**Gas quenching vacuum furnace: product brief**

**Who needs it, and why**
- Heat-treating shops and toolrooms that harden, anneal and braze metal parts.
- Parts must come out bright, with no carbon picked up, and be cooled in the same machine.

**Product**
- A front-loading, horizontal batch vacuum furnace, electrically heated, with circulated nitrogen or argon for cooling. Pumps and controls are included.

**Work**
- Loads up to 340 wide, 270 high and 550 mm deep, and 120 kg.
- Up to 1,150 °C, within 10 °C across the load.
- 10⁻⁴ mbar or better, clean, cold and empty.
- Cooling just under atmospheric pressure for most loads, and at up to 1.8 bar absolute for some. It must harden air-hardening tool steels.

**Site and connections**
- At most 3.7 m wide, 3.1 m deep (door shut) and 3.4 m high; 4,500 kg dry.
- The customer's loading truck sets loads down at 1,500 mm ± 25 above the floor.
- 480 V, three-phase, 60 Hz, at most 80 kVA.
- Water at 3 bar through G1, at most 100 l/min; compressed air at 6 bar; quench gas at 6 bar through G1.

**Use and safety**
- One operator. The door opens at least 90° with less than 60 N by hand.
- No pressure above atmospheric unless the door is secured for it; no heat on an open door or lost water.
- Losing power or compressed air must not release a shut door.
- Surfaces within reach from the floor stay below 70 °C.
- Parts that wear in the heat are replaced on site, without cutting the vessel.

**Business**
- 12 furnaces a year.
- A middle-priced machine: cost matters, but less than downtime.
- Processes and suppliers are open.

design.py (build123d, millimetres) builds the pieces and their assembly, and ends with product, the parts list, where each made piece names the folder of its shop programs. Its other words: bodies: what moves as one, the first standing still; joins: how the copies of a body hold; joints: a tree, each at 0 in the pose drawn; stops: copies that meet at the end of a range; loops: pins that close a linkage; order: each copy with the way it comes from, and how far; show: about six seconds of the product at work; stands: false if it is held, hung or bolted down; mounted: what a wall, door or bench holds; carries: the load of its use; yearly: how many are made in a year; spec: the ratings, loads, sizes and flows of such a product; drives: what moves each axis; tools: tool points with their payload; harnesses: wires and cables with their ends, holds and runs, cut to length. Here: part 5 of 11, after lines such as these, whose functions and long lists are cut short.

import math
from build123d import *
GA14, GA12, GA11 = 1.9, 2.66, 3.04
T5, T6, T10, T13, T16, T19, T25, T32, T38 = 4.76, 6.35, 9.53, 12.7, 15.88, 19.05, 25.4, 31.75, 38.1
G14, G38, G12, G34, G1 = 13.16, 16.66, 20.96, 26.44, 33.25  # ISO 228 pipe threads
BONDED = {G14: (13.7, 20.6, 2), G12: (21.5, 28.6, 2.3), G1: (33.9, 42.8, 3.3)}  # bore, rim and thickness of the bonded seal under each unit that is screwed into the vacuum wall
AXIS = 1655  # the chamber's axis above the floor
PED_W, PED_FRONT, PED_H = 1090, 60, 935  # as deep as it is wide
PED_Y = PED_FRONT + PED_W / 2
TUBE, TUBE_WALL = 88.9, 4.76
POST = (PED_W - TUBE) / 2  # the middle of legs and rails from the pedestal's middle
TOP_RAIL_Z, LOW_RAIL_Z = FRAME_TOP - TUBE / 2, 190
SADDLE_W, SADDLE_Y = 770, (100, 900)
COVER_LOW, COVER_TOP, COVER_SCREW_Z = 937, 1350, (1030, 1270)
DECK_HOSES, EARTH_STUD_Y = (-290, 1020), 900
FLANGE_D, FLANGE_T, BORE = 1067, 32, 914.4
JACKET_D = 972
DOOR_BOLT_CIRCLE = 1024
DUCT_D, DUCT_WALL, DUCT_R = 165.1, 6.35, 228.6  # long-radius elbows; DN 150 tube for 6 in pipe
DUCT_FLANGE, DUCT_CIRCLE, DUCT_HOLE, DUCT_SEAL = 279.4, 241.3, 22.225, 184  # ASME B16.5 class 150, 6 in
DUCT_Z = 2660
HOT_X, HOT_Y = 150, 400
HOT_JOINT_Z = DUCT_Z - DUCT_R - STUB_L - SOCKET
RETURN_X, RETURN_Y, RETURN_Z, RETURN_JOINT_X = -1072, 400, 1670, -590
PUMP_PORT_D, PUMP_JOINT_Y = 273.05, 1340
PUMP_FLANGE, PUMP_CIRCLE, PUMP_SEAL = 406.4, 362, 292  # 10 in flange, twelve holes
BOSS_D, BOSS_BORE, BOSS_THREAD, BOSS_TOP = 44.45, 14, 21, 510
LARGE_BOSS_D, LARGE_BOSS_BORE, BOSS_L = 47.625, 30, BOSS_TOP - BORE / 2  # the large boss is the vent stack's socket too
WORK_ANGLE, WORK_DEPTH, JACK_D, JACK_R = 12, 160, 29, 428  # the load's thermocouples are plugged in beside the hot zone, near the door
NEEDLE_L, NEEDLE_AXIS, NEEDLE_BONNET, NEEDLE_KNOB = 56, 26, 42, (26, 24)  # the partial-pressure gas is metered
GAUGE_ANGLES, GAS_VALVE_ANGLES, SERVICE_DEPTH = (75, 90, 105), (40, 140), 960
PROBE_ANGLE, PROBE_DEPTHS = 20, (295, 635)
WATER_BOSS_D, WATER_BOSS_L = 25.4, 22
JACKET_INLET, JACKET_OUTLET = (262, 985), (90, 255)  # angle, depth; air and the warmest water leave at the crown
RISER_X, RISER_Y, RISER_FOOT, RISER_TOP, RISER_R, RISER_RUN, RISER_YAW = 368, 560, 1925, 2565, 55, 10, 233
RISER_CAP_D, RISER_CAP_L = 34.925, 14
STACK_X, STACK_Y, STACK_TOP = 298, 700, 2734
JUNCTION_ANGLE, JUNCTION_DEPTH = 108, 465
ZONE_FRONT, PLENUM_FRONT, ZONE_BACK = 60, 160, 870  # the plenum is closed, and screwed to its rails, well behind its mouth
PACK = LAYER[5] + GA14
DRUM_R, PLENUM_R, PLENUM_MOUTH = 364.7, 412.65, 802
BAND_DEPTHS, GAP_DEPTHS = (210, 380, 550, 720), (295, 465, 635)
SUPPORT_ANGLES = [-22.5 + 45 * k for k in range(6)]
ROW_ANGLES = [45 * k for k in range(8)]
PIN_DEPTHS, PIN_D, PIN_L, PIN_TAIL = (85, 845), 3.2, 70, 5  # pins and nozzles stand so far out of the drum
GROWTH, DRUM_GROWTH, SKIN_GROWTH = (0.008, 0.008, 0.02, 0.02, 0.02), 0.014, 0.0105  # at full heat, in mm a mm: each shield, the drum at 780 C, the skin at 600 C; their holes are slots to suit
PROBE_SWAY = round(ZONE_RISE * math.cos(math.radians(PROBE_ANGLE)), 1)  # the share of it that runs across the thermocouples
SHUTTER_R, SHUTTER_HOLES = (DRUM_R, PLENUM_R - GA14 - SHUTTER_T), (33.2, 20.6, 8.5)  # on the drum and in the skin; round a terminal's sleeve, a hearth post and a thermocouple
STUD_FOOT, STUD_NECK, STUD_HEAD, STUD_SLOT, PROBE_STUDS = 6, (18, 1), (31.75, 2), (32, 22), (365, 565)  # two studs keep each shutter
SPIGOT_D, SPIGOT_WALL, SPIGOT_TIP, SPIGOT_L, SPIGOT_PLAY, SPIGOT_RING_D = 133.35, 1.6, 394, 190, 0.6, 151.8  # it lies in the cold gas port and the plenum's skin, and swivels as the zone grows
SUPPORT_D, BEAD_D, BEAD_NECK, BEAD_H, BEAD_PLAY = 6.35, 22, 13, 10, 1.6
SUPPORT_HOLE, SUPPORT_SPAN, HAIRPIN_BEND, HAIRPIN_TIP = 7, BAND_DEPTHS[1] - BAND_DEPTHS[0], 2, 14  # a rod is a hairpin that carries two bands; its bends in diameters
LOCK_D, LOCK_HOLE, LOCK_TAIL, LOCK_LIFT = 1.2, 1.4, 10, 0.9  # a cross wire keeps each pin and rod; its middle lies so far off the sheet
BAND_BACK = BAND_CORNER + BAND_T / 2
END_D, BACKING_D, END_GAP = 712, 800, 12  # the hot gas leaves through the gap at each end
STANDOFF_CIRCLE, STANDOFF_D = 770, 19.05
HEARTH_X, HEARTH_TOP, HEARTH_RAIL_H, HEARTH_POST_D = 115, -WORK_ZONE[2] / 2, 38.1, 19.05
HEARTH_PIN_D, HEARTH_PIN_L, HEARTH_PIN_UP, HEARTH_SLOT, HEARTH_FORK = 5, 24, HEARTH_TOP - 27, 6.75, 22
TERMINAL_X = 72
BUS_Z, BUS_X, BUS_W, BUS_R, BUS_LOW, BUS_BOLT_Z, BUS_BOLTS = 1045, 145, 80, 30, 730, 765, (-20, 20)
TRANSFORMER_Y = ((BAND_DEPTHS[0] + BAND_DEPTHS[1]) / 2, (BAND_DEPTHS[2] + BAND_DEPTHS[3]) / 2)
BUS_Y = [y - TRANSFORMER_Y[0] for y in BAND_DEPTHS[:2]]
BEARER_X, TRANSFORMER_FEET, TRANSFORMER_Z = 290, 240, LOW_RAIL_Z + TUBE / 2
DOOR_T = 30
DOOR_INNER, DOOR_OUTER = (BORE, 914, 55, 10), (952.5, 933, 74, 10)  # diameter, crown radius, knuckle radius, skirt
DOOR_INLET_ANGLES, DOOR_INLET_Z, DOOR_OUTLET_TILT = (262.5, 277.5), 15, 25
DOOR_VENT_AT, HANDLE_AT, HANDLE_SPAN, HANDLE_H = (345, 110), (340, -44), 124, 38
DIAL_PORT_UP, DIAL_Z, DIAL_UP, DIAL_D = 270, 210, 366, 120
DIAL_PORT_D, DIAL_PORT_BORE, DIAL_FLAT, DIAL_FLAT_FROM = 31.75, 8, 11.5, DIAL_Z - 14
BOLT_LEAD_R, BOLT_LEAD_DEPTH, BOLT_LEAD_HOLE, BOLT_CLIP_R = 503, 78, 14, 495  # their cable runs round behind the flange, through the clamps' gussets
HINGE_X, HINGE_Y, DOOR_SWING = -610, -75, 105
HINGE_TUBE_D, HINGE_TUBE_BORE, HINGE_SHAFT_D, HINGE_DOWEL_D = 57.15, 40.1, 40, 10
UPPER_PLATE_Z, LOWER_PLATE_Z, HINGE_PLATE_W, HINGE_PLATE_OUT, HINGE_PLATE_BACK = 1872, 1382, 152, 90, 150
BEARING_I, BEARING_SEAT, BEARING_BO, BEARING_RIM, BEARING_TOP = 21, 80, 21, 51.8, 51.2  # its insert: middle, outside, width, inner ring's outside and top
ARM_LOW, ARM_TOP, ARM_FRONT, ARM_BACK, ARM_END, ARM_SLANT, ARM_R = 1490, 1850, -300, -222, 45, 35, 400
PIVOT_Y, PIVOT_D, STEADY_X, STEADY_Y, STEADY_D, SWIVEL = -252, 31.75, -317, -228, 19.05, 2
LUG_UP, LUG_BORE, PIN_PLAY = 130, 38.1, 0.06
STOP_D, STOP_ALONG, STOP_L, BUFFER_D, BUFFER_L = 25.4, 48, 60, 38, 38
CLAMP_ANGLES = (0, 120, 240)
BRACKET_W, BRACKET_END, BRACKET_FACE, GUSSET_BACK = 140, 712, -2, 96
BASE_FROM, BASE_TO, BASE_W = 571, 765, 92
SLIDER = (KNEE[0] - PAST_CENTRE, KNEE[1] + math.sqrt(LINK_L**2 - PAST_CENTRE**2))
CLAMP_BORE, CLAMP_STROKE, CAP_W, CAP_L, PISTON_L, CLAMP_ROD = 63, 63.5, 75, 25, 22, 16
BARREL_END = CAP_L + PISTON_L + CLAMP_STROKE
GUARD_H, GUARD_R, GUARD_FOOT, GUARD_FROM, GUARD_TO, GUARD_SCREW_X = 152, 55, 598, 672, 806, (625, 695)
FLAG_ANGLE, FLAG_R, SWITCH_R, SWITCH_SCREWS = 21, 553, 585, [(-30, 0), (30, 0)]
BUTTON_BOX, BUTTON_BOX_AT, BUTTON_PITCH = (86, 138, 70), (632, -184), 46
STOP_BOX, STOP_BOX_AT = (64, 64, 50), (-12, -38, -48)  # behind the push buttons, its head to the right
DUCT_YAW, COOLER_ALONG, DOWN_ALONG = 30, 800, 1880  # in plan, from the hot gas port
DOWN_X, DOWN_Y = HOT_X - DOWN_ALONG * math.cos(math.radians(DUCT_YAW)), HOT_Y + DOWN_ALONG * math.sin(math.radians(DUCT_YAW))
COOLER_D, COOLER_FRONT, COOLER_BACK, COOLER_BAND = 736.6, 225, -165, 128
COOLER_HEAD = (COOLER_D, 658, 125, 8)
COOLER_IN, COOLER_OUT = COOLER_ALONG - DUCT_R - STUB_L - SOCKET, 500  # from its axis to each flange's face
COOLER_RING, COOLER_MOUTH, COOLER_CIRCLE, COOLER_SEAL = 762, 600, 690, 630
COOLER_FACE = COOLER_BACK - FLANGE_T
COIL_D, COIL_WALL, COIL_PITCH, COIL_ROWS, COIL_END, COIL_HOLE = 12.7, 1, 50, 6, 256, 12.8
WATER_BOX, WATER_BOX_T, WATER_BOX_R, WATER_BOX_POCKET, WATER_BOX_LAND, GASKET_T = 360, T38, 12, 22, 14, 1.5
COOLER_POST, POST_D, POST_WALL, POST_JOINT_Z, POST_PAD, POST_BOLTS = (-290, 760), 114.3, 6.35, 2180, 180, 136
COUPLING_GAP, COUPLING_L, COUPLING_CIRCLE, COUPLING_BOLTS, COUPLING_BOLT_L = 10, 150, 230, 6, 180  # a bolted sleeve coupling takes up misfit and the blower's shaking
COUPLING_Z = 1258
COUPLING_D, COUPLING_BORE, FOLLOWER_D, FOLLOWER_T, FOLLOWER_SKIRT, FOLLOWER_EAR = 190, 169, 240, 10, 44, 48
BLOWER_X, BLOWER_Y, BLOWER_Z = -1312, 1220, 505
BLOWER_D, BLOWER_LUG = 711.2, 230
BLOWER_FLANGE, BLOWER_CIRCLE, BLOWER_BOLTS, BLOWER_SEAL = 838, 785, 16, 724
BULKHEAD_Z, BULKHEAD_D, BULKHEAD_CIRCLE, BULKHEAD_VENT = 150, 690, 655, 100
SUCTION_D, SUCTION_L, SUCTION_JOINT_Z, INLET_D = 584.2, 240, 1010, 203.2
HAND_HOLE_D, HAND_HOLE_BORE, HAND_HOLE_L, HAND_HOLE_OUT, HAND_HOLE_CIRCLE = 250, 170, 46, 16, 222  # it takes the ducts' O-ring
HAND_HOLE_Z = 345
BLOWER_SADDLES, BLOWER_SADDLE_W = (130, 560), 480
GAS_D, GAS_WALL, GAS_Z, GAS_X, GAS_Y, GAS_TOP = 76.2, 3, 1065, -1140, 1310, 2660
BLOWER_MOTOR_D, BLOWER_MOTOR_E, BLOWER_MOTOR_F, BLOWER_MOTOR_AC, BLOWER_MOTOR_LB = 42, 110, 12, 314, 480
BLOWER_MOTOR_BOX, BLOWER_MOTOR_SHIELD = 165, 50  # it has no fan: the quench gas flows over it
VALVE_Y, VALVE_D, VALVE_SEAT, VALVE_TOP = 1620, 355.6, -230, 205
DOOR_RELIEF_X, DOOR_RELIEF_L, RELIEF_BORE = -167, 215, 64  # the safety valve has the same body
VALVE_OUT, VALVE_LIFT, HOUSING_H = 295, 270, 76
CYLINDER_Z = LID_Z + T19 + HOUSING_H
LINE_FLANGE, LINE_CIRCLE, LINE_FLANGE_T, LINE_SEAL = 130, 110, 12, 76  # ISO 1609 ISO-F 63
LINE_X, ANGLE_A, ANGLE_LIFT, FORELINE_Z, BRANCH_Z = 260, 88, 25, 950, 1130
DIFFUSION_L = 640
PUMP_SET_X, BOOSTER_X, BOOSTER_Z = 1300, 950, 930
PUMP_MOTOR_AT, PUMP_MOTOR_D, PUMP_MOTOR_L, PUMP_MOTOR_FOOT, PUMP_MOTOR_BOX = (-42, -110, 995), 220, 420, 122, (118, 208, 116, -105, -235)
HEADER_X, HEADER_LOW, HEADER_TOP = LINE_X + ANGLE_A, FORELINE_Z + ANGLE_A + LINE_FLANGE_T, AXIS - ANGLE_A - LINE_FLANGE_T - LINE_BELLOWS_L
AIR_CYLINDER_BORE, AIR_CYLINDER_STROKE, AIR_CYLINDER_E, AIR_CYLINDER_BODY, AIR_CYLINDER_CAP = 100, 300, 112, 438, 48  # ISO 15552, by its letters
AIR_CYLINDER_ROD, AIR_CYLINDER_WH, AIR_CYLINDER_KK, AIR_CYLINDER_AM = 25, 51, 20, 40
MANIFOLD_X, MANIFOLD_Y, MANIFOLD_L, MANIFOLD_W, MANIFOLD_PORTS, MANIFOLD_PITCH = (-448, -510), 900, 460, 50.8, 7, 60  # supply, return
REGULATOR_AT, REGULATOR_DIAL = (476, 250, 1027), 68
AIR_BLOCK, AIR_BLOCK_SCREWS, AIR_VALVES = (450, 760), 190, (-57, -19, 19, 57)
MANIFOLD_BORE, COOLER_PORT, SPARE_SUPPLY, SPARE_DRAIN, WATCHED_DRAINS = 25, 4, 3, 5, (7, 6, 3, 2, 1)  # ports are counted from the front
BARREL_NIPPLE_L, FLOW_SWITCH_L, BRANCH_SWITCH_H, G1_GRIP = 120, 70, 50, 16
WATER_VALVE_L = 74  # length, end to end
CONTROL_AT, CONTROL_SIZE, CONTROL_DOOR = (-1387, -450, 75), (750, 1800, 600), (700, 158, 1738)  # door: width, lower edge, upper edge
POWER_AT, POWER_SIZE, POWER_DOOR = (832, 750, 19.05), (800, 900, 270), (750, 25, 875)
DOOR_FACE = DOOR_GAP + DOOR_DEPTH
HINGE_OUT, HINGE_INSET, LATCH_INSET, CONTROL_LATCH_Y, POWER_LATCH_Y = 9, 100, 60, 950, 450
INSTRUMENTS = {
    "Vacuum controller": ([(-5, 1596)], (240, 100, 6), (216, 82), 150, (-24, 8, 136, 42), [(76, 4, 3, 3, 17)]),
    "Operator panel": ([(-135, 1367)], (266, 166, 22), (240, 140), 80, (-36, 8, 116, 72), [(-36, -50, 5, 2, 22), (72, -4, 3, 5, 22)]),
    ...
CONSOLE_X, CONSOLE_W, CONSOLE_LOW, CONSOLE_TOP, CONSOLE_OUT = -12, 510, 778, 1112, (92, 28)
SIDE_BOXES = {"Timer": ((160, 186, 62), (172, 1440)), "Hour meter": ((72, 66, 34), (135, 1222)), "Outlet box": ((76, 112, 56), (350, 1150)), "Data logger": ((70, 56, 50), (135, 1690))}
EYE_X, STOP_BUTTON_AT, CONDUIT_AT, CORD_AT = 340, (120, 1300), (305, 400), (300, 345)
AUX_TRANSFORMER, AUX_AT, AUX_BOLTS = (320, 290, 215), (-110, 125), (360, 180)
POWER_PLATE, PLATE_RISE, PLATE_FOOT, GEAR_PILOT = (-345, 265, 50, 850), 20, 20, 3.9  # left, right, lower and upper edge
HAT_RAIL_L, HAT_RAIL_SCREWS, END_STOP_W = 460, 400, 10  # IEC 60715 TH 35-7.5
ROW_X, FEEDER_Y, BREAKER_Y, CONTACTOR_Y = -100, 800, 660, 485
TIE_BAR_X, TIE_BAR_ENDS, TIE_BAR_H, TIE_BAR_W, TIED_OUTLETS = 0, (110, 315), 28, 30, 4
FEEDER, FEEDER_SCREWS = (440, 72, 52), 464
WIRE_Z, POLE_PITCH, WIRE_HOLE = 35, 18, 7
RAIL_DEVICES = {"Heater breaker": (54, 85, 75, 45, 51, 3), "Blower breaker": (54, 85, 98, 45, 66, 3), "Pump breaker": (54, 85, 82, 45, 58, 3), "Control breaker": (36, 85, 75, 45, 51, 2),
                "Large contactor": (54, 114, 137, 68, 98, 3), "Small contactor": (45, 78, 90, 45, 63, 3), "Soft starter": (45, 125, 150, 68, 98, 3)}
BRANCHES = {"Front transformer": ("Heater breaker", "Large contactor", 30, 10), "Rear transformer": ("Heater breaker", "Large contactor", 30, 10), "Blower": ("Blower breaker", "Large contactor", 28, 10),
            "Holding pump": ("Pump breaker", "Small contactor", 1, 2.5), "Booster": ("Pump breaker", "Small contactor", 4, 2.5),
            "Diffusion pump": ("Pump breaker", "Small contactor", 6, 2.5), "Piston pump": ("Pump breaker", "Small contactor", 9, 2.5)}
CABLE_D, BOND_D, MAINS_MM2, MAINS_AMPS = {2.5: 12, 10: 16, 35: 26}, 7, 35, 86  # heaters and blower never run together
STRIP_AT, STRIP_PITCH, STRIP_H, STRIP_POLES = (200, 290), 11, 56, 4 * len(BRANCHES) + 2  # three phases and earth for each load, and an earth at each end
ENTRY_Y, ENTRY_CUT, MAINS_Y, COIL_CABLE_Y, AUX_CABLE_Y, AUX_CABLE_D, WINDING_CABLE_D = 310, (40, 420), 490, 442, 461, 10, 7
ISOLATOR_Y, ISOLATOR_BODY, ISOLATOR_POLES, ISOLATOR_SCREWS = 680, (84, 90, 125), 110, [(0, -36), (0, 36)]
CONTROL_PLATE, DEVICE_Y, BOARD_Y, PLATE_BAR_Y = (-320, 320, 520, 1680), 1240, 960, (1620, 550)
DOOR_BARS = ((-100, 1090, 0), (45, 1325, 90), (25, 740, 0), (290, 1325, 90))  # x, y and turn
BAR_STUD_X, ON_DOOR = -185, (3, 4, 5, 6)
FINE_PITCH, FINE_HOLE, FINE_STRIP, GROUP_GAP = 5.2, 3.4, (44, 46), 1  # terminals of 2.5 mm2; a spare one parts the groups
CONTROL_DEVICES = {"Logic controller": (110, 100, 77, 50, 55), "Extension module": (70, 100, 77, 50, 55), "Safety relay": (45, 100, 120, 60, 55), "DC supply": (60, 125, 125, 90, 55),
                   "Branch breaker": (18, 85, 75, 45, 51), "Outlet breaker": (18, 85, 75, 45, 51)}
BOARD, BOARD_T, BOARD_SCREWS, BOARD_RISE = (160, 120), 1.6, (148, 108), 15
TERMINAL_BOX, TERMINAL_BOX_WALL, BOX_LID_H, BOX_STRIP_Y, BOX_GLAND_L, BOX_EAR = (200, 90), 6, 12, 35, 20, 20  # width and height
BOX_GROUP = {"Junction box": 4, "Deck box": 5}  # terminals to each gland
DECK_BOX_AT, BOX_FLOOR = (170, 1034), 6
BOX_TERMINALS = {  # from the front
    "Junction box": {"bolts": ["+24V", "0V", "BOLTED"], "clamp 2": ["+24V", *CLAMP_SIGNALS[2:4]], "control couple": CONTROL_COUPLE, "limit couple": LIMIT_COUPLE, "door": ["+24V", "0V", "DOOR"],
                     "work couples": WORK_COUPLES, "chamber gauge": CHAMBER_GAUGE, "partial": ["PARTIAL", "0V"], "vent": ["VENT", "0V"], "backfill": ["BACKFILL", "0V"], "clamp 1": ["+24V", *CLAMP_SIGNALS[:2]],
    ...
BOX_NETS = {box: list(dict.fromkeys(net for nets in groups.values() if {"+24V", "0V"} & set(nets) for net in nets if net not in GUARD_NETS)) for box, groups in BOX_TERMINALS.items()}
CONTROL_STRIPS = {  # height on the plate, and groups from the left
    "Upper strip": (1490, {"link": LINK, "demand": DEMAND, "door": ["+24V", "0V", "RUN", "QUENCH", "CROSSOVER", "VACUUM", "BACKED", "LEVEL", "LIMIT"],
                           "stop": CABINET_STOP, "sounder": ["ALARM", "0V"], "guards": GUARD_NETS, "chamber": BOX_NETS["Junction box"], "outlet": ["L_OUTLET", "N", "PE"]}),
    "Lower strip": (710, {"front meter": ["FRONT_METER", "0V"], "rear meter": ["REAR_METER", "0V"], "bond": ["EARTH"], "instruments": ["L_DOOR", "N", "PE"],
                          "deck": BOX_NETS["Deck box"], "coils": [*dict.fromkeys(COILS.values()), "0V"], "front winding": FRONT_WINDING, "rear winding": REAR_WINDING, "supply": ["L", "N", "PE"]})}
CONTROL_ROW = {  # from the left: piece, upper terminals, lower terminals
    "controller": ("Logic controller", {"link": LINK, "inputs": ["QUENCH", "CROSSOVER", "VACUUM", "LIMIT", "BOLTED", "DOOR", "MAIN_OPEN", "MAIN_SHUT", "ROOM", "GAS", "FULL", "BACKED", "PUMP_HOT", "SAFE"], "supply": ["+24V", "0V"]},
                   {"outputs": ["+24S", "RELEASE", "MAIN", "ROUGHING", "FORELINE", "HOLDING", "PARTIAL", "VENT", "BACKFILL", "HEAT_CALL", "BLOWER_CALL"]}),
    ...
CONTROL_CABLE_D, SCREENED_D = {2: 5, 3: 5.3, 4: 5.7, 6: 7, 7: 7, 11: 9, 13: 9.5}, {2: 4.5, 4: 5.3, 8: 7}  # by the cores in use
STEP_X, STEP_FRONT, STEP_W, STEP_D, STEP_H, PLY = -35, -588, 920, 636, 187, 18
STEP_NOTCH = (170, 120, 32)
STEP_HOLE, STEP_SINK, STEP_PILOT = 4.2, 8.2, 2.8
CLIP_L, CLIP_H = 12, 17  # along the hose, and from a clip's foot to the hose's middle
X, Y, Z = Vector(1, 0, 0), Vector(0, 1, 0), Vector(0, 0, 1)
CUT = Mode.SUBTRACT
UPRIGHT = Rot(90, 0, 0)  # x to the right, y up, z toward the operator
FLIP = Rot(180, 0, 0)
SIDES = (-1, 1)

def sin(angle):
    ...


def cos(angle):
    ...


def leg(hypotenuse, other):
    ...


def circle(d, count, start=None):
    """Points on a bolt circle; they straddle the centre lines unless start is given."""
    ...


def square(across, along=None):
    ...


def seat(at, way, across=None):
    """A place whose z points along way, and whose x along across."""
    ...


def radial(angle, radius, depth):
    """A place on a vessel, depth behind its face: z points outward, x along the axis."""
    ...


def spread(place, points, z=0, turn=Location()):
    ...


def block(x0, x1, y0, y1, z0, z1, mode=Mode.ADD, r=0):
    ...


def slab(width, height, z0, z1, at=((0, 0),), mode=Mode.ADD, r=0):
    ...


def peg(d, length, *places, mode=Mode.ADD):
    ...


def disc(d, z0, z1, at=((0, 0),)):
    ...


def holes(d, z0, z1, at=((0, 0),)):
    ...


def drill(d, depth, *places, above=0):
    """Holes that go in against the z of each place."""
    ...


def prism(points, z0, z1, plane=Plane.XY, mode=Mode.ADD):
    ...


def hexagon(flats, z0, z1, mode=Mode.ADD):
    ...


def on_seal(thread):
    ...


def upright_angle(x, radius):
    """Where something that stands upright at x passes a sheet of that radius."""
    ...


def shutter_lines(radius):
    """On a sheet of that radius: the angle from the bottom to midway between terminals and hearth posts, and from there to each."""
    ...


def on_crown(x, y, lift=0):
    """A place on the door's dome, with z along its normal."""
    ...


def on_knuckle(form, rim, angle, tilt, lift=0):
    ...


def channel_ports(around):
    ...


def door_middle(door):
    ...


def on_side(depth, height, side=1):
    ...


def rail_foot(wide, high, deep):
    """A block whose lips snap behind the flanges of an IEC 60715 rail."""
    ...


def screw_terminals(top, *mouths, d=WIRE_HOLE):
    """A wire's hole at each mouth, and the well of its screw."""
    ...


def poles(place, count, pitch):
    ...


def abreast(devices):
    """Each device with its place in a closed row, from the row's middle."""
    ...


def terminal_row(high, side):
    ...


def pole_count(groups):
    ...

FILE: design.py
def make_control_device(name):
    wide, high, deep, front, shoulders = CONTROL_DEVICES[name]
    rows = next(rows for piece, *rows in CONTROL_ROW.values() if piece == name)
    with BuildPart() as device:
        rail_foot(wide, high, shoulders)
        slab(wide - 1, front, shoulders, deep)
        screw_terminals(shoulders, *[pole for side, groups in zip((1, -1), rows) for pole in poles(terminal_row(high, side), pole_count(groups), FINE_PITCH)], d=FINE_HOLE)
        if "breaker" in name:
            slab(wide - 10, 7, deep, deep + 9, [(0, 6)])  # toggle
        elif name == "DC supply":
            slab(3, front, shoulders + 10, deep - 10, [(vent.position.X, 0) for vent in poles(Pos(), 7, 7)], CUT)
        else:
            slab(2, 3, deep - 0.5, deep, [(lamp.position.X, s * (front / 2 - 5)) for lamp in poles(Pos(), wide // 8, FINE_PITCH) for s in SIDES], CUT)  # lamps
    return device.part


def fine_terminals(count, y=0):
    """The wire holes, screw wells and seams of a row of terminals."""
    high, deep = FINE_STRIP
    screw_terminals(deep, *[pole for side in SIDES for pole in poles(Pos(0, y, 0) * terminal_row(high, side), count, FINE_PITCH)], d=FINE_HOLE)
    slab(0.4, high, deep - 1, deep, [(seam.position.X, y) for seam in poles(Pos(), count - 1, FINE_PITCH)], CUT)


def make_control_strip(name):
    count = pole_count(CONTROL_STRIPS[name][1])
    with BuildPart() as strip:
        rail_foot(count * FINE_PITCH + 2 * END_STOP_W, FINE_STRIP[0], 18)  # end clamps
        rail_foot(count * FINE_PITCH, *FINE_STRIP)
        fine_terminals(count)
    return strip.part


def make_heat_board():
    with BuildPart() as board:
        slab(*BOARD, 0, BOARD_T)
        holes(4.3, 0, BOARD_T, square(*BOARD_SCREWS))
    return board.part


def make_board_standoff():
    with BuildPart() as standoff:
        hexagon(7, 0, BOARD_RISE)
        disc(4, -8, 0)
        holes(4, BOARD_RISE - 9, BOARD_RISE)
    return standoff.part


def box_length(name):
    return len(BOX_TERMINALS[name]) * BOX_GROUP[name] * FINE_PITCH + 4 * TERMINAL_BOX_WALL


def box_screws(name):
    return [(s * (box_length(name) + BOX_EAR) / 2, 0) for s in SIDES]


def lid_screws(name):
    return square(box_length(name) - 16, TERMINAL_BOX[0] - 16)


def box_glands(name):
    """Each cable comes through the wall in line with its group of terminals."""
    groups = BOX_TERMINALS[name]
    return dict(zip(groups, reversed(poles(terminal_row(TERMINAL_BOX[0], 1), len(groups), BOX_GROUP[name] * FINE_PITCH))))


def is_screened(nets):
    return not {"+24V", "0V"} & set(nets)


def cable_d(nets):
    return (SCREENED_D if is_screened(nets) else CONTROL_CABLE_D)[len(nets)]


def make_terminal_box(name):
    long, wide, high, wall = box_length(name), TERMINAL_BOX[0], TERMINAL_BOX[1] - BOX_LID_H, TERMINAL_BOX_WALL
    count = len(BOX_TERMINALS[name]) * BOX_GROUP[name]
    glands = [(place, cable_d(BOX_TERMINALS[name][group])) for group, place in box_glands(name).items() if group != "buttons"]
    with BuildPart() as box:
        slab(long, wide, 0, high, r=8)
        slab(long - 2 * wall, wide - 2 * wall, BOX_FLOOR, high, mode=CUT, r=4)
        disc(12, BOX_FLOOR, high, lid_screws(name))
        slab(long + 2 * BOX_EAR, 50, 0, BOX_FLOOR)
        holes(6.6, 0, BOX_FLOOR, box_screws(name))
        if name == "Deck box":
            glands.append((BOX_ENTRY, cable_d(BOX_NETS[name])))
            drill(25, wall, box_glands(name)["buttons"])
        else:
            drill(40, wall, BOX_ENTRY)
        for place, d in glands:
            peg(d + 9, BOX_GLAND_L, place)
            drill(d, wall, place, above=BOX_GLAND_L)
        slab(count * FINE_PITCH, FINE_STRIP[0], BOX_FLOOR, FINE_STRIP[1], [(0, BOX_STRIP_Y)])
        fine_terminals(count, BOX_STRIP_Y)
    return box.part


def make_box_lid(name):
    long, (wide, high), wall = box_length(name), TERMINAL_BOX, TERMINAL_BOX_WALL
    with BuildPart() as lid:
        slab(long, wide, high - BOX_LID_H, high, r=8)
        slab(long - 2 * wall, wide - 2 * wall, high - BOX_LID_H, high - 4, mode=CUT, r=4)
        disc(12, high - BOX_LID_H, high, lid_screws(name))
        disc(8, high, high + 3, lid_screws(name))  # captive screws
        slab(8, 1.2, high + 1.5, high + 3, lid_screws(name), CUT)
    return lid.part


# ---- Step
def make_step_top():
    with BuildPart() as top:
        slab(STEP_W, STEP_D, -PLY, 0)
        with Locations(*STEP_SCREWS):
            CounterSinkHole(STEP_HOLE / 2, STEP_SINK / 2, PLY, 90)
    return top.part


def step_board(length, pilots):
    block(-length / 2, length / 2, 0, STEP_H - PLY, -PLY / 2, PLY / 2)
    drill(STEP_PILOT, 26, *[seat((x, STEP_H - PLY, 0), Y) for x in pilots])


def make_step_front():
    wide, narrow, high = STEP_NOTCH
    with BuildPart() as board:
        step_board(STEP_W - 2 * PLY, STEP_ACROSS)
        prism([(-wide / 2, 0), (wide / 2, 0), (narrow / 2, high), (-narrow / 2, high)], -PLY, PLY, mode=CUT)
        fillet(board.edges().filter_by(Axis.Z).filter_by_position(Axis.Y, high - 1, high + 1), 10)
    return board.part


def make_step_side():
    with BuildPart() as board:
        step_board(STEP_D, STEP_ALONG)
    return board.part


# ---- Hose clips
def make_hose_clip(d):
    with BuildPart() as clip:
        slab(CLIP_L, 12, 0, CLIP_H)
        peg(d + 4, CLIP_L, seat((-CLIP_L / 2, 0, CLIP_H), X))
        drill(d, CLIP_L, seat((CLIP_L / 2, 0, CLIP_H), X))
    return clip.part


def round_vessel(vessel, d, angle, depth):
    """A place on a vessel's skin, with x running round it."""
    return vessel * radial(angle, leg(d / 2, CLIP_L / 2), depth) * Rot(0, 0, 90)


# ---- Where each copy stands
PEDESTAL = Pos(0, PED_Y, 0)
FACES = [PEDESTAL * Rot(0, 0, a) for a in (0, 90, 180, 270)]
PANELS = [face * Pos(0, -PED_W / 2, 0) * UPRIGHT for face in FACES]
COVERS = [seat((s * SADDLE_W / 2, (sum(SADDLE_Y) + T19) / 2, 0), X * s, Y * s) for s in SIDES]
COVER_HOLES = [(s * (SADDLE_Y[1] - SADDLE_Y[0]) / 2, z) for s in SIDES for z in COVER_SCREW_Z]
CHAMBER = Pos(0, 0, AXIS) * UPRIGHT
EARTH_STUD = Pos(POST, EARTH_STUD_Y, TRANSFORMER_Z)
DOOR_BOLTS, DUCT_BOLTS, PUMP_BOLTS = circle(DOOR_BOLT_CIRCLE, 4), circle(DUCT_CIRCLE, 8), circle(PUMP_CIRCLE, 12)
PUMP_JOINT = CHAMBER * Pos(0, 0, -PUMP_JOINT_Y)
PROBES = [radial(PROBE_ANGLE, BOSS_TOP, y) for y in PROBE_DEPTHS]
GAUGES = [radial(a, BOSS_TOP, SERVICE_DEPTH) for a in GAUGE_ANGLES]
GAS_VALVES = [radial(a, BOSS_TOP, SERVICE_DEPTH) for a in GAS_VALVE_ANGLES]
BOSSES = PROBES + GAUGES + GAS_VALVES
WORK_BOSS, WORK_ENTRY = radial(WORK_ANGLE, BOSS_TOP, WORK_DEPTH), seat((-40, 0, 34), -X)
STACK_SOCKET = Pos(STACK_X, STACK_Y, STACK_TOP + BOSS_L)
GAS_INLET = CHAMBER * GAS_VALVES[0] * on_seal(G12) * Pos(0, 0, 66)
NEEDLE, NEEDLE_KNOB_AT = GAS_INLET * on_seal(G12), seat((-NEEDLE_BONNET, 0, NEEDLE_AXIS), -X)
JACKET_BOSS, CROWN_BOSS = (radial(angle, JACKET_D / 2 - T5 + WATER_BOSS_L, depth) for angle, depth in (JACKET_INLET, JACKET_OUTLET))
RISER = Pos(RISER_X, RISER_Y, RISER_FOOT) * Rot(0, 0, RISER_YAW)
RISER_END = RISER * seat((RISER_R + RISER_RUN, 0, RISER_TOP - RISER_FOOT), X)
JUNCTION = CHAMBER * radial(JUNCTION_ANGLE, JACKET_D / 2 + T13, JUNCTION_DEPTH)
DECK_BOX, BOX_ENTRY = Pos(*DECK_BOX_AT, PED_H) * Rot(0, 0, -90), terminal_row(TERMINAL_BOX[0], -1)
PROBE_ENTRY, GAS_VALVE_ENTRY, DOOR_SWITCH_ENTRY, BACKFILL_ENTRY = seat((-44, 0, 73), -X), seat((86, 0, 33), X), seat((-25, 25, 12), Y), seat((-42, 0, 115), -X)
STROKE_SWITCH_ENTRY, AIR_BLOCK_ENTRY = seat((-32, 70, -AIR_CYLINDER_BODY / 2), Y), seat((-20, AIR_BLOCK_SCREWS / 2, 22), Y)
CLAMP_SWITCH_ENTRIES = [seat((-46, 16, z), -X) for z in (CAP_L + PISTON_L / 2, BARREL_END - PISTON_L / 2)]
CLAMP_SENSOR_ENTRY = seat((-46, 24, (CAP_L + BARREL_END) / 2), -X)
TERMINALS = [(s * TERMINAL_X, y) for y in BAND_DEPTHS for s in SIDES]
LEVEL = Pos(0, 0, AXIS)
HEARTH_POSTS = [(s * HEARTH_X, y) for s in SIDES for y in GAP_DEPTHS]
HEARTH_PINS = [seat((x - HEARTH_POST_D / 2, y, AXIS + HEARTH_PIN_UP), X, Z) for x, y in HEARTH_POSTS]
SHIELD_PINS = [radial(a, DRUM_R, y) for a in ROW_ANGLES for y in PIN_DEPTHS]
SUPPORTS = [radial(a, DRUM_R, y) for a in SUPPORT_ANGLES for y in BAND_DEPTHS]
SUPPORT_RODS = [radial(a, DRUM_R, y + SUPPORT_SPAN / 2) for a in SUPPORT_ANGLES for y in BAND_DEPTHS[::2]]
NOZZLES = [radial(a, DRUM_R, y) for a in ROW_ANGLES for y in GAP_DEPTHS]
SPIGOT = seat((-SPIGOT_TIP, RETURN_Z - AXIS, -RETURN_Y), -X, Z)
LYING_SPIGOT = Pos(0, 0, -SPIGOT_PLAY / 2) * CHAMBER * SPIGOT
END_FOR_END = Pos(0, 0, -2 * GAP_DEPTHS[1]) * Rot(180, 0, 0)
DRUM_SHUTTERS, SKIN_SHUTTERS = ([CHAMBER * Rot(0, 0, 270 + s * shutter_lines(r)[0]) * (END_FOR_END if s < 0 else Pos()) for s in SIDES] for r in SHUTTER_R)
STUD_SEAT = leg(PLENUM_R - GA14, STUD_NECK[0] / 2)  # in the hollow skin a stud stands on the rim of its neck
DRUM_STUDS, SKIN_STUDS = ([radial(upright_angle(s * HEARTH_X, r), face, y - drift * (y - PLENUM_FRONT) / 2) for s in SIDES for y in BAND_DEPTHS[::3]]  # each starts at the front of its slot
                          for r, face, drift in zip(SHUTTER_R, (DRUM_R, STUD_SEAT), (DRUM_GROWTH, SKIN_GROWTH)))
SKIN_STUDS = [p * FLIP for p in SKIN_STUDS + [radial(PROBE_ANGLE - math.degrees(PROBE_SWAY / 2 / PLENUM_R), STUD_SEAT, y - SKIN_GROWTH * (y - PLENUM_FRONT) / 2) for y in PROBE_STUDS]]
DOOR_PACK_Z = END_GAP + PACK - ZONE_FRONT
PACKS = [CHAMBER * Pos(0, 0, -ZONE_BACK - END_GAP - PACK) * FLIP, CHAMBER * Pos(0, 0, DOOR_PACK_Z)]  # rear, door; z points away from the heat
STANDOFFS = circle(STANDOFF_CIRCLE, 4)

SUPPORT_GRIP = DRUM_R - BAND_BACK + BEAD_PLAY + BEAD_H
ROD_LOCK = SUPPORT_GRIP + LOCK_HOLE / 2
TRANSFORMERS = [Pos(0, y, TRANSFORMER_Z) for y in TRANSFORMER_Y]
TRANSFORMER_TAPS = [seat((s * (BUS_X - T10 / 2), bar + y, BUS_BOLT_Z - TRANSFORMER_Z), X * s) for s in SIDES for bar in BUS_Y for y in BUS_BOLTS]

DOOR_INLETS = [radial(a, FLANGE_D / 2 - 1, -DOOR_INLET_Z) for a in DOOR_INLET_ANGLES]
DOOR_OUTLET = on_knuckle(DOOR_OUTER, DOOR_T, 90, DOOR_OUTLET_TILT, WATER_BOSS_L - 8)
DOOR_VENT = on_crown(*DOOR_VENT_AT, WATER_BOSS_L - T5)
HANDLE = CHAMBER * on_crown(*HANDLE_AT, leg(DOOR_OUTER[1], (HANDLE_SPAN - 15.875) / 2) - DOOR_OUTER[1])
HANDLE_POSTS = [(0, s * HANDLE_SPAN / 2) for s in SIDES]
DIAL = CHAMBER * Pos(0, DIAL_UP, DIAL_Z)
DIAL_SHOULDER = seat((0, DIAL_PORT_UP + DIAL_FLAT + BONDED[G14][2] - DIAL_UP, 0), -Y)
HINGE = Pos(HINGE_X, HINGE_Y, 0)
DOOR_STOP = HINGE * Rot(0, 0, -ARM_SLANT - DOOR_SWING) * Pos(STOP_ALONG, -HINGE_TUBE_D / 2 - T6 - BUFFER_D / 2, UPPER_PLATE_Z - STOP_L)
BOLT_SWITCH_ENTRIES = [seat((0, s * 18, BOLT_LEAD_DEPTH - FLANGE_T), Y * s) for s in SIDES]  # toward the junction box, and on to the next
LUGS = [Pos(0, 0, AXIS - LUG_UP - T19), Pos(0, 0, AXIS + LUG_UP)]
PIVOT_ENDS, STEADY_ENDS = ([Pos(x, y, ARM_LOW) * Rot(0, 180, 0), Pos(x, y, ARM_TOP)] for x, y in ((0, PIVOT_Y), (STEADY_X, STEADY_Y)))
BEARINGS = [HINGE * Pos(0, 0, z + T25) for z in (LOWER_PLATE_Z, UPPER_PLATE_Z)]
RING_SCREWS = [radial(a, HINGE_SHAFT_D / 2 + 8, 8 - BEARING_TOP) for a in (-150, -30)]
CLAMPS = [CHAMBER * Rot(0, 0, a) for a in CLAMP_ANGLES]
LINKAGES = [clamp * UPRIGHT for clamp in CLAMPS]
CYLINDER_SEATS = [clamp * seat((BASE_TO, 0, SLIDER[1]), X, Y) for clamp in CLAMPS]
CYLINDERS = [p * Rot(0, 0, 180) for p in CYLINDER_SEATS]  # the ports look back
CYLINDER_PORTS = [seat((0, CAP_W / 2, z), Y, X) for z in (CAP_L / 2, BARREL_END + CAP_L / 2)]
GUARD_SCREWS = [seat((x, s * BRACKET_W / 2, -T19 / 2), Y * s) for x in GUARD_SCREW_X for s in SIDES]
BRACKETS = [clamp * Pos(0, 0, BRACKET_FACE) for clamp in CLAMPS]
SWITCH = CHAMBER * Rot(0, 0, FLAG_ANGLE) * Pos(SWITCH_R, 0, -FLANGE_T)
STATION = CHAMBER * Pos(*BUTTON_BOX_AT, BRACKET_FACE - T19)
BUTTONS = [(4, s * BUTTON_PITCH / 2) for s in SIDES]
BUTTON_ENTRY = seat((0, 1 - BUTTON_BOX[1] / 2, 32), -Y)
STOP_STATION, STOP_BOX_ENTRY = STATION * seat(STOP_BOX_AT, X, -Z), seat((STOP_BOX[0] / 2 + 12, 0, 22), X)

DUCT_LINE = Pos(HOT_X, HOT_Y, DUCT_Z) * Rot(0, 0, -DUCT_YAW)  # the gas runs toward its -x
COOLER = DUCT_LINE * Pos(-COOLER_ALONG, 0, 0) * UPRIGHT
COOLER_REAR = COOLER * Pos(0, 0, COOLER_FACE) * Rot(0, 180, 0)
COOLER_LUG = on_knuckle(COOLER_HEAD, COOLER_FRONT, 88, 6)
COOLER_BOLTS = circle(COOLER_CIRCLE, 12)
COIL_LINES = [(k - (COIL_ROWS - 1) / 2) * COIL_PITCH for k in range(COIL_ROWS)]
COIL_TUBES = [(x, y) for x in COIL_LINES for y in COIL_LINES]
WATER_BOX_SCREWS = [(i * (WATER_BOX / 2 - 17), j * (WATER_BOX / 2 - 17)) for i in (-1, 0, 1) for j in (-1, 0, 1) if i or j]
WATER_BOX_PORTS = [(0, COIL_LINES[0]), (0, COIL_LINES[-1])]
WATER_BOX_TOP = T25 + GASKET_T + WATER_BOX_T
FOOT_ON_COOLER = (COOLER.inverse() * Pos(*COOLER_POST, DUCT_Z)).position
POST_JOINT = Pos(*COOLER_POST, POST_JOINT_Z)
DUCT_JOINTS = [  # in the way of the gas; z points from the vessel into the duct
    DUCT_LINE * Pos(0, 0, HOT_JOINT_Z - DUCT_Z), COOLER * seat((COOLER_IN, 0, 0), X, Y), COOLER * seat((-COOLER_OUT, 0, 0), -X, Y),
    Pos(DOWN_X, DOWN_Y, SUCTION_JOINT_Z), seat((RETURN_JOINT_X, RETURN_Y, RETURN_Z), -X, Y)]
HOT_ELBOW = DUCT_LINE * Pos(0, 0, -DUCT_R) * Rot(0, 0, 180)
CHANNEL_PORTS = [HOT_ELBOW * p for around in (0, 90, -90) for p in channel_ports(around)]  # back, near side, far side
BLOWER = Pos(BLOWER_X, BLOWER_Y, BLOWER_Z) * UPRIGHT
GAS_BRANCH = seat((RETURN_X, RETURN_Y, GAS_Z), (GAS_X - RETURN_X, GAS_Y - RETURN_Y, 0), Z)
COUPLING = Pos(RETURN_X, RETURN_Y, COUPLING_Z)
FOLLOWERS = [COUPLING * turn * Pos(0, 0, COUPLING_L / 2 - FOLLOWER_T) for turn in (Pos(), FLIP)]
COUPLING_HOLES, COVER_BOLTS = circle(COUPLING_CIRCLE, COUPLING_BOLTS, 0), circle(BLOWER_CIRCLE, BLOWER_BOLTS, 0)
MOTOR = BLOWER * Pos(0, 0, BULKHEAD_Z) * Rot(0, 180, 0)
MOTOR_PORT, HAND_HOLE_BOLTS = radial(150, BLOWER_D / 2 + HAND_HOLE_OUT, -HAND_HOLE_Z), circle(HAND_HOLE_CIRCLE, 4)
COVER_FACE = BLOWER * MOTOR_PORT * Pos(0, 0, T19)
FEEDTHROUGH = COVER_FACE * on_seal(G1)
MOTOR_ENTRY = seat((40, 205, -95 - BLOWER_MOTOR_BOX), -Z)
SHAFT_END = BULKHEAD_Z - BLOWER_MOTOR_E
VALVE = Pos(0, VALVE_Y, AXIS)
ROD_SHOULDER = CYLINDER_Z - AIR_CYLINDER_WH - VALVE_OUT
DOOR_RELIEF_ENTRY = seat((-48, 0, DOOR_RELIEF_L - 30), -X)
DIFFUSION = VALVE * Pos(0, 0, VALVE_SEAT - FLANGE_T)
FORELINE_PORT = seat((LINE_X, 0, FORELINE_Z - AXIS - VALVE_SEAT + FLANGE_T), X, Z)
DIFFUSION_NIPPLES = [seat((-191, 0, -98), -X), seat((-191, 0, -350), -X)]  # water in, water out
HOLDING_PORT, HOLDING_VALVE_ENTRY = seat((190, -93, FORELINE_PORT.position.Z), -Y, X), seat((0, 72, 35), Y)
FORELINE_GAUGE_PORT = seat((200, 0, FORELINE_PORT.position.Z + 62), Z, -Y)
HOLDING_VALVE, THERMOSTAT_ENTRY = DIFFUSION * HOLDING_PORT * on_seal(G12), seat((-15, -178, 87 - DIFFUSION_L), Z)
LINE_BOLTS = circle(LINE_CIRCLE, 4)
ANGLE_PORTS = [FLIP, seat((ANGLE_A, 0, ANGLE_A), X, Z)]
ANGLE_VALVES = [seat((HEADER_X, VALVE_Y, AXIS - ANGLE_A), Z, -X), seat((LINE_X, VALVE_Y, FORELINE_Z), X, Z)]  # roughing, foreline; the chamber's pressure holds the first on its seat
PUMP_SET = Pos(PUMP_SET_X, VALVE_Y, 0)
BOOSTER_PORT = Pos(BOOSTER_X - PUMP_SET_X, 0, BOOSTER_Z)
LINE_JOINTS = [ANGLE_VALVES[k] * ANGLE_PORTS[port] for k, port in ((0, 1), (0, 0), (1, 0), (1, 1))] + [PUMP_SET * BOOSTER_PORT]
MANIFOLDS = [Pos(x, MANIFOLD_Y, PED_H) for x in MANIFOLD_X]
MANIFOLD_MOUTH = seat((0, MANIFOLD_L / 2, MANIFOLD_W / 2), Y)
MANIFOLD_HOLES = [(0, (k - (MANIFOLD_PORTS - 1) / 2) * MANIFOLD_PITCH) for k in range(MANIFOLD_PORTS)]
SMALL_PORTS = [at for k, at in enumerate(MANIFOLD_HOLES, 1) if k != COOLER_PORT]
SUPPLY, RETURN = (dict(enumerate(spread(m, MANIFOLD_HOLES, MANIFOLD_W), 1)) for m in MANIFOLDS)
OUTLETS = {**{f"supply {k}": p for k, p in SUPPLY.items()}, **{f"drain {k}": p * Pos(0, 0, BRANCH_SWITCH_H * (k in WATCHED_DRAINS)) for k, p in RETURN.items()},
           "jacket": CHAMBER * JACKET_BOSS, "riser": RISER_END * Pos(0, 0, RISER_CAP_L), **dict(zip(("coil in", "coil out"), spread(COOLER_REAR, WATER_BOX_PORTS, WATER_BOX_TOP)))}
NIPPLES = {"Hose nipple": ("supply 1", "supply 2", "supply 5", "supply 7", "drain 1", "drain 7", "jacket"), "Jumper nipple": ("supply 6", "drain 2", "drain 3", "drain 6", "riser"),
           "Cooler nipple": ("supply 4", "drain 4", "coil in", "coil out")}
WATER_IN, WATER_OUT = (m * seat(MANIFOLD_MOUTH.position, Y, -X) for m in MANIFOLDS)
WATER_VALVE = WATER_IN * seat((0, 0, BARREL_NIPPLE_L - 2 * G1_GRIP + WATER_VALVE_L / 2), Y, Z)
FLOW_SWITCH_ENTRIES, BRANCH_SWITCH_ENTRIES = [seat((0, 58, 47), Y), seat((0, 40, 22), -Z)], [seat((-22, -s * 18, 25), Y * -s) for s in SIDES]  # toward the deck box, and on to the next
REGULATOR = Pos(*REGULATOR_AT) * UPRIGHT
REGULATOR_SCREWS = [(0, -20), (0, 20)]
REGULATOR_PORTS = [seat((s * 28, 0, 30), X * s, -Z) for s in SIDES]  # in, out
AIR_BLOCK_PORTS = [seat((30, AIR_VALVES[0], 22), X, -Y)] + [Pos(s * 15, AIR_VALVES[k], 90) * Rot(0, 0, a) for k, s, a in ((0, -1, -90), (0, 1, -90), (1, -1, 90), (1, 1, 30), (2, 1, 55), (3, 1, 90))]
VALVE_CYLINDER = VALVE * Pos(0, 0, CYLINDER_Z) * FLIP
VALVE_CYLINDER_PORTS = [seat((0, AIR_CYLINDER_E / 2, z), Y, X) for z in (-AIR_CYLINDER_CAP / 2, AIR_CYLINDER_CAP / 2 - AIR_CYLINDER_BODY)]
PILOT_PORT = Pos(0, 0, 258) * Rot(0, 0, 90)

CONTROL, POWER = Pos(*CONTROL_AT) * UPRIGHT, Pos(*POWER_AT) * Rot(0, 0, 90) * UPRIGHT
CABINETS = [(CONTROL, CONTROL_SIZE, CONTROL_DOOR), (POWER, POWER_SIZE, POWER_DOOR)]
LAID = Rot(-90, 0, 0)
CONTROL_ROOF, POWER_ROOF = (place * Pos(0, size[1], 0) * LAID for place, size, _ in CABINETS)
CONTROL_FACE = CONTROL * Pos(0, 0, DOOR_FACE)
CONSOLE = CONTROL_FACE * Pos(CONSOLE_X, 0, 0)
SLOPE = seat((0, (CONSOLE_LOW + CONSOLE_TOP) / 2, sum(CONSOLE_OUT) / 2), (0, CONSOLE_OUT[0] - CONSOLE_OUT[1], CONSOLE_TOP - CONSOLE_LOW), X) * Pos(0, 0, GA14 / 2)
MOUNTS = {name: spread(CONSOLE * SLOPE * Pos(0, 0, GA11) if name == "Recorder" else CONTROL_FACE, sizes[0]) for name, sizes in INSTRUMENTS.items()}
CABINET_HINGES = [place * Pos(-door[0] / 2 - HINGE_OUT, y, HINGE_OUT) * LAID for place, _, door in CABINETS for y in (door[1] + HINGE_INSET, door_middle(door), door[2] - HINGE_INSET)]
LATCHES = [place * Pos(door[0] / 2 - LATCH_INSET, y, DOOR_FACE) for (place, _, door), y in zip(CABINETS, (CONTROL_LATCH_Y, POWER_LATCH_Y))]
STOP_BUTTON = on_side(*STOP_BUTTON_AT, -1)
EYES = [(s * EYE_X, CONTROL_SIZE[2] / 2) for s in SIDES]
AUX_HOLES = [(AUX_AT[0] + x, AUX_AT[1] + y) for x, y in square(*AUX_BOLTS)]
GEAR = Pos(0, 0, PLATE_RISE - POWER_SIZE[2])
CABLE_ENTRY, ISOLATOR = (GEAR * seat((POWER_SIZE[0] / 2, y, WIRE_Z), X, -Z) for y in (ENTRY_Y, ISOLATOR_Y))
ISOLATOR_ROWS = [seat((0, s * ISOLATOR_BODY[1] / 2, -ISOLATOR_POLES), Y * s, X) for s in SIDES]  # in, out
FEEDER_AT, FEEDER_INLET = Pos(ROW_X, FEEDER_Y, 0), seat((FEEDER[0] / 2, 0, WIRE_Z), X, Y)
HAT_RAILS = [Pos(ROW_X, BREAKER_Y, 0), Pos(ROW_X, CONTACTOR_Y, 0), Pos(*STRIP_AT, 0) * Rot(0, 0, 90)]
GEAR_SCREWS = [rail * Pos(s * HAT_RAIL_SCREWS / 2, 0, 1) for rail in HAT_RAILS for s in SIDES] + [FEEDER_AT * Pos(s * FEEDER_SCREWS / 2, 0, 4) for s in SIDES]
BREAKER_ROW, CONTACTOR_ROW = abreast([branch[0] for branch in BRANCHES.values()] + ["Control breaker"]), abreast([branch[1] for branch in BRANCHES.values()])
STARTER_X = CONTACTOR_ROW[0][1] - (RAIL_DEVICES["Large contactor"][0] + RAIL_DEVICES["Soft starter"][0]) / 2  # it stands left of the contactors
RAIL_ROWS = (BREAKER_ROW, [*CONTACTOR_ROW, ("Soft starter", STARTER_X)])
ROW_ENDS = [{s: s * max(s * x + RAIL_DEVICES[name][0] / 2 for name, x in row) for s in SIDES} for row in RAIL_ROWS]
ON_RAILS = [(name, POWER * GEAR * rail * Pos(x, 0, 0)) for rail, row in zip(HAT_RAILS, RAIL_ROWS) for name, x in row]
STRIP_GROUPS, STRIP_EARTH = [place.position.X for place in poles(Pos(), len(BRANCHES), 4 * STRIP_PITCH)], (STRIP_POLES - 1) / 2 * STRIP_PITCH
ENTRY_HOLES = [(BOND_D, STRIP_AT[1] - STRIP_EARTH), (CABLE_D[MAINS_MM2], MAINS_Y), (CONTROL_CABLE_D[7], COIL_CABLE_Y), (AUX_CABLE_D, AUX_CABLE_Y)]
ENTRY_HOLES += [(CABLE_D[branch[3]], STRIP_AT[1] + y) for branch, y in zip(BRANCHES.values(), STRIP_GROUPS)]
TRANSFORMER_ENTRY, FEEDTHROUGH_ENTRY, HEATER_ENTRY = seat((290, 0, 400), X, Y), seat((-82, 0, 56), -X), seat((62, -175, 40 - DIFFUSION_L), X)
HOLDING_ENTRY, BOOSTER_ENTRY, PUMP_MOTOR_ENTRY = seat((171, 0, 175), X), seat((BOOSTER_X - PUMP_SET_X - 122, 310, 678), -Z), seat((165, -PUMP_MOTOR_BOX[2] / 2 - 22, -170), -Y)
WINDING_ENTRY = Rot(0, 0, 180) * TRANSFORMER_ENTRY
AUX_ENTRIES = [seat((x, 0, -8), -Z) for x in (0, 60)]  # primary, secondary
CONTROL_GEAR = CONTROL * Pos(0, 0, PLATE_RISE - CONTROL_SIZE[2])
CONTROL_RAILS = [Pos(0, y, 0) for y in (DEVICE_Y, *[y for y, _ in CONTROL_STRIPS.values()])]
CONTROL_SCREWS = [rail * Pos(s * HAT_RAIL_SCREWS / 2, 0, 1) for rail in CONTROL_RAILS for s in SIDES]
CONTROL_WIDTHS = [CONTROL_DEVICES[piece][0] for piece, *_ in CONTROL_ROW.values()]
IN_ROW = {name: CONTROL_GEAR * Pos((sum(CONTROL_WIDTHS[:k]) - sum(CONTROL_WIDTHS[k + 1:])) / 2, DEVICE_Y, 0) for k, name in enumerate(CONTROL_ROW)}
BOARD_POSTS = spread(Pos(0, BOARD_Y, 0), square(*BOARD_SCREWS))
DOOR_LINING, WALL_LINING = CONTROL_FACE * Pos(0, 0, -GA14), Pos(0, 0, -GA14) * FLIP
LOOM_BARS = [CONTROL_GEAR * Pos(0, y, 0) for y in PLATE_BAR_Y] + [DOOR_LINING * Pos(x, y, 0) * Rot(0, 0, turn) * FLIP for x, y, turn in DOOR_BARS]
SIDE_ENTRIES = {name: [seat((x, side * (SIDE_BOXES[name][0][1] / 2 + 9), z), Y * side) for x, side, z in entries]
                for name, entries in {"Timer": [(0, -1, 45)], "Hour meter": [(-15, 1, 15)], "Outlet box": [(16, 1, 28), (-18, 1, 22), (-18, -1, 28)], "Data logger": [(-20, -1, 25)]}.items()}
OUTLET_SOCKET = Pos(0, 0.2 * SIDE_BOXES["Outlet box"][0][1], SIDE_BOXES["Outlet box"][0][2] - 2)
EARTH_STUDS = [EARTH_STUD, *[LOOM_BARS[k - 1] * Pos(BAR_STUD_X, 0, TIE_BAR_H) for k in (2, 5)]]
EARTH_STUDS += [POWER * seat((GA14 - POWER_SIZE[0] / 2, 70, -90), X), POWER * seat((-290, 90, DOOR_FACE - GA14), -Z)]
STEP = Pos(STEP_X, STEP_FRONT + STEP_D / 2, 0)
STEP_ACROSS, STEP_ALONG, STEP_RIBS = (-330, 0, 330), (-200, 200), (-(STEP_D - PLY) / 2, 0, (STEP_D - PLY) / 2)
STEP_SCREWS = [(x, y) for x in STEP_ACROSS for y in STEP_RIBS] + [(s * (STEP_W - PLY) / 2, y) for s in SIDES for y in STEP_ALONG]

SMALL_CLIPS = {  # what each is welded to, and where
    **{f"button plate {k}": ("Button plate-1", STATION * Pos(25, y, -T5) * FLIP) for k, y in ((1, 36), (2, 16))},
    **{name: ("Chamber flange-1", CHAMBER * seat((r * cos(a), r * sin(a), -FLANGE_T), -Z, (cos(way), sin(way), 0)))
       for name, r, a, way in (("flange right 1", 524, 16, 150), ("flange right 2", 524, 12, 160), ("flange middle 1", 520, 60, 150), ("flange middle 2", 500, 60, 150),
                               ("flange top 1", 524, 110, 150), ("flange top 2", 524, 105, 150))},
    **{f"{level.lower()} plate {k}": (f"{level} hinge plate-1", seat((x, HINGE_PLATE_BACK, z + T25 / 2), Y, Z))
       for level, z, row in (("Upper", UPPER_PLATE_Z, (-505, -525)), ("Lower", LOWER_PLATE_Z, (-470, -490))) for k, x in enumerate(row, 1)},
    **{f"cover {k}": ("Saddle cover-1", seat((-SADDLE_W / 2 - GA12, 130, z), -X, (0, cos(35), sin(35)))) for k, z in ((1, 1205), (2, 1175))},
    **{f"cooler {k}": ("Cooler shell-1", round_vessel(COOLER, COOLER_D, a, -180)) for k, a in ((1, 8), (2, -22))},
    "post pad": ("Post pad-1", POST_JOINT * seat((-POST_PAD / 2, -60, -T13 / 2), -X, Z)),
    "upper plate 3": ("Upper hinge plate-1", seat((-478, HINGE_PLATE_BACK, UPPER_PLATE_Z + T25 / 2), Y, Z)),
}
LARGE_CLIPS = {
    **{name: ("Door outer head-1", CHAMBER * on_crown(x, y) * Rot(0, 0, way))
       for name, x, y, way in (("door low 1", -4, -405, 100), ("door low 2", 20, -405, 75), ("door middle 1", -165, -212, 0), ("door middle 2", -165, -190, 0))},
    **{f"under hinge {k}": ("Lower hinge plate-1", HINGE * seat((x, y, LOWER_PLATE_Z), -Z, (cos(110), sin(110), 0))) for k, x, y in ((1, 22, -28), (2, 1, -36))},
    "arm front": ("Arm skin-1", seat((-195, ARM_FRONT, 1838), -Y, (cos(38), 0, sin(38)))),
    "arm side": ("Arm skin-1", HINGE * Rot(0, 0, -ARM_SLANT) * seat((70, -HINGE_TUBE_D / 2 - T6, 1620), -Y, X)),
}
CABLE_CLIPS = {
    "bearer": ("Bearer-2", seat((BEARER_X + TUBE / 2, 560, LOW_RAIL_Z), X, Y)),
    **{f"rear rail {k}": ("Low rail-3", seat((x, PED_Y + POST, LOW_RAIL_Z - TUBE / 2), -Z, way)) for k, x, way in ((1, 400, Y), (2, 370, Y), (3, 0, X))},
    "left leg": ("Leg-3", seat((-POST, PED_FRONT + PED_W, 100), Y, X)),
    "blower saddle": ("Blower saddle-1", seat((BLOWER_X, BLOWER_Y - BLOWER_SADDLES[0] + T13 / 2, 50), Y, X)),
}
LOOM_CLIPS = {
    "saddle edge": ("Blower saddle-1", seat((BLOWER_X - BLOWER_SADDLE_W / 2, BLOWER_Y - BLOWER_SADDLES[0], 60), -X, Y)),
    "blower foot": ("Blower foot-1", seat((BLOWER_X - 100, BLOWER_Y - BLOWER_SADDLES[0] + 55, T10), Z, X)),
}
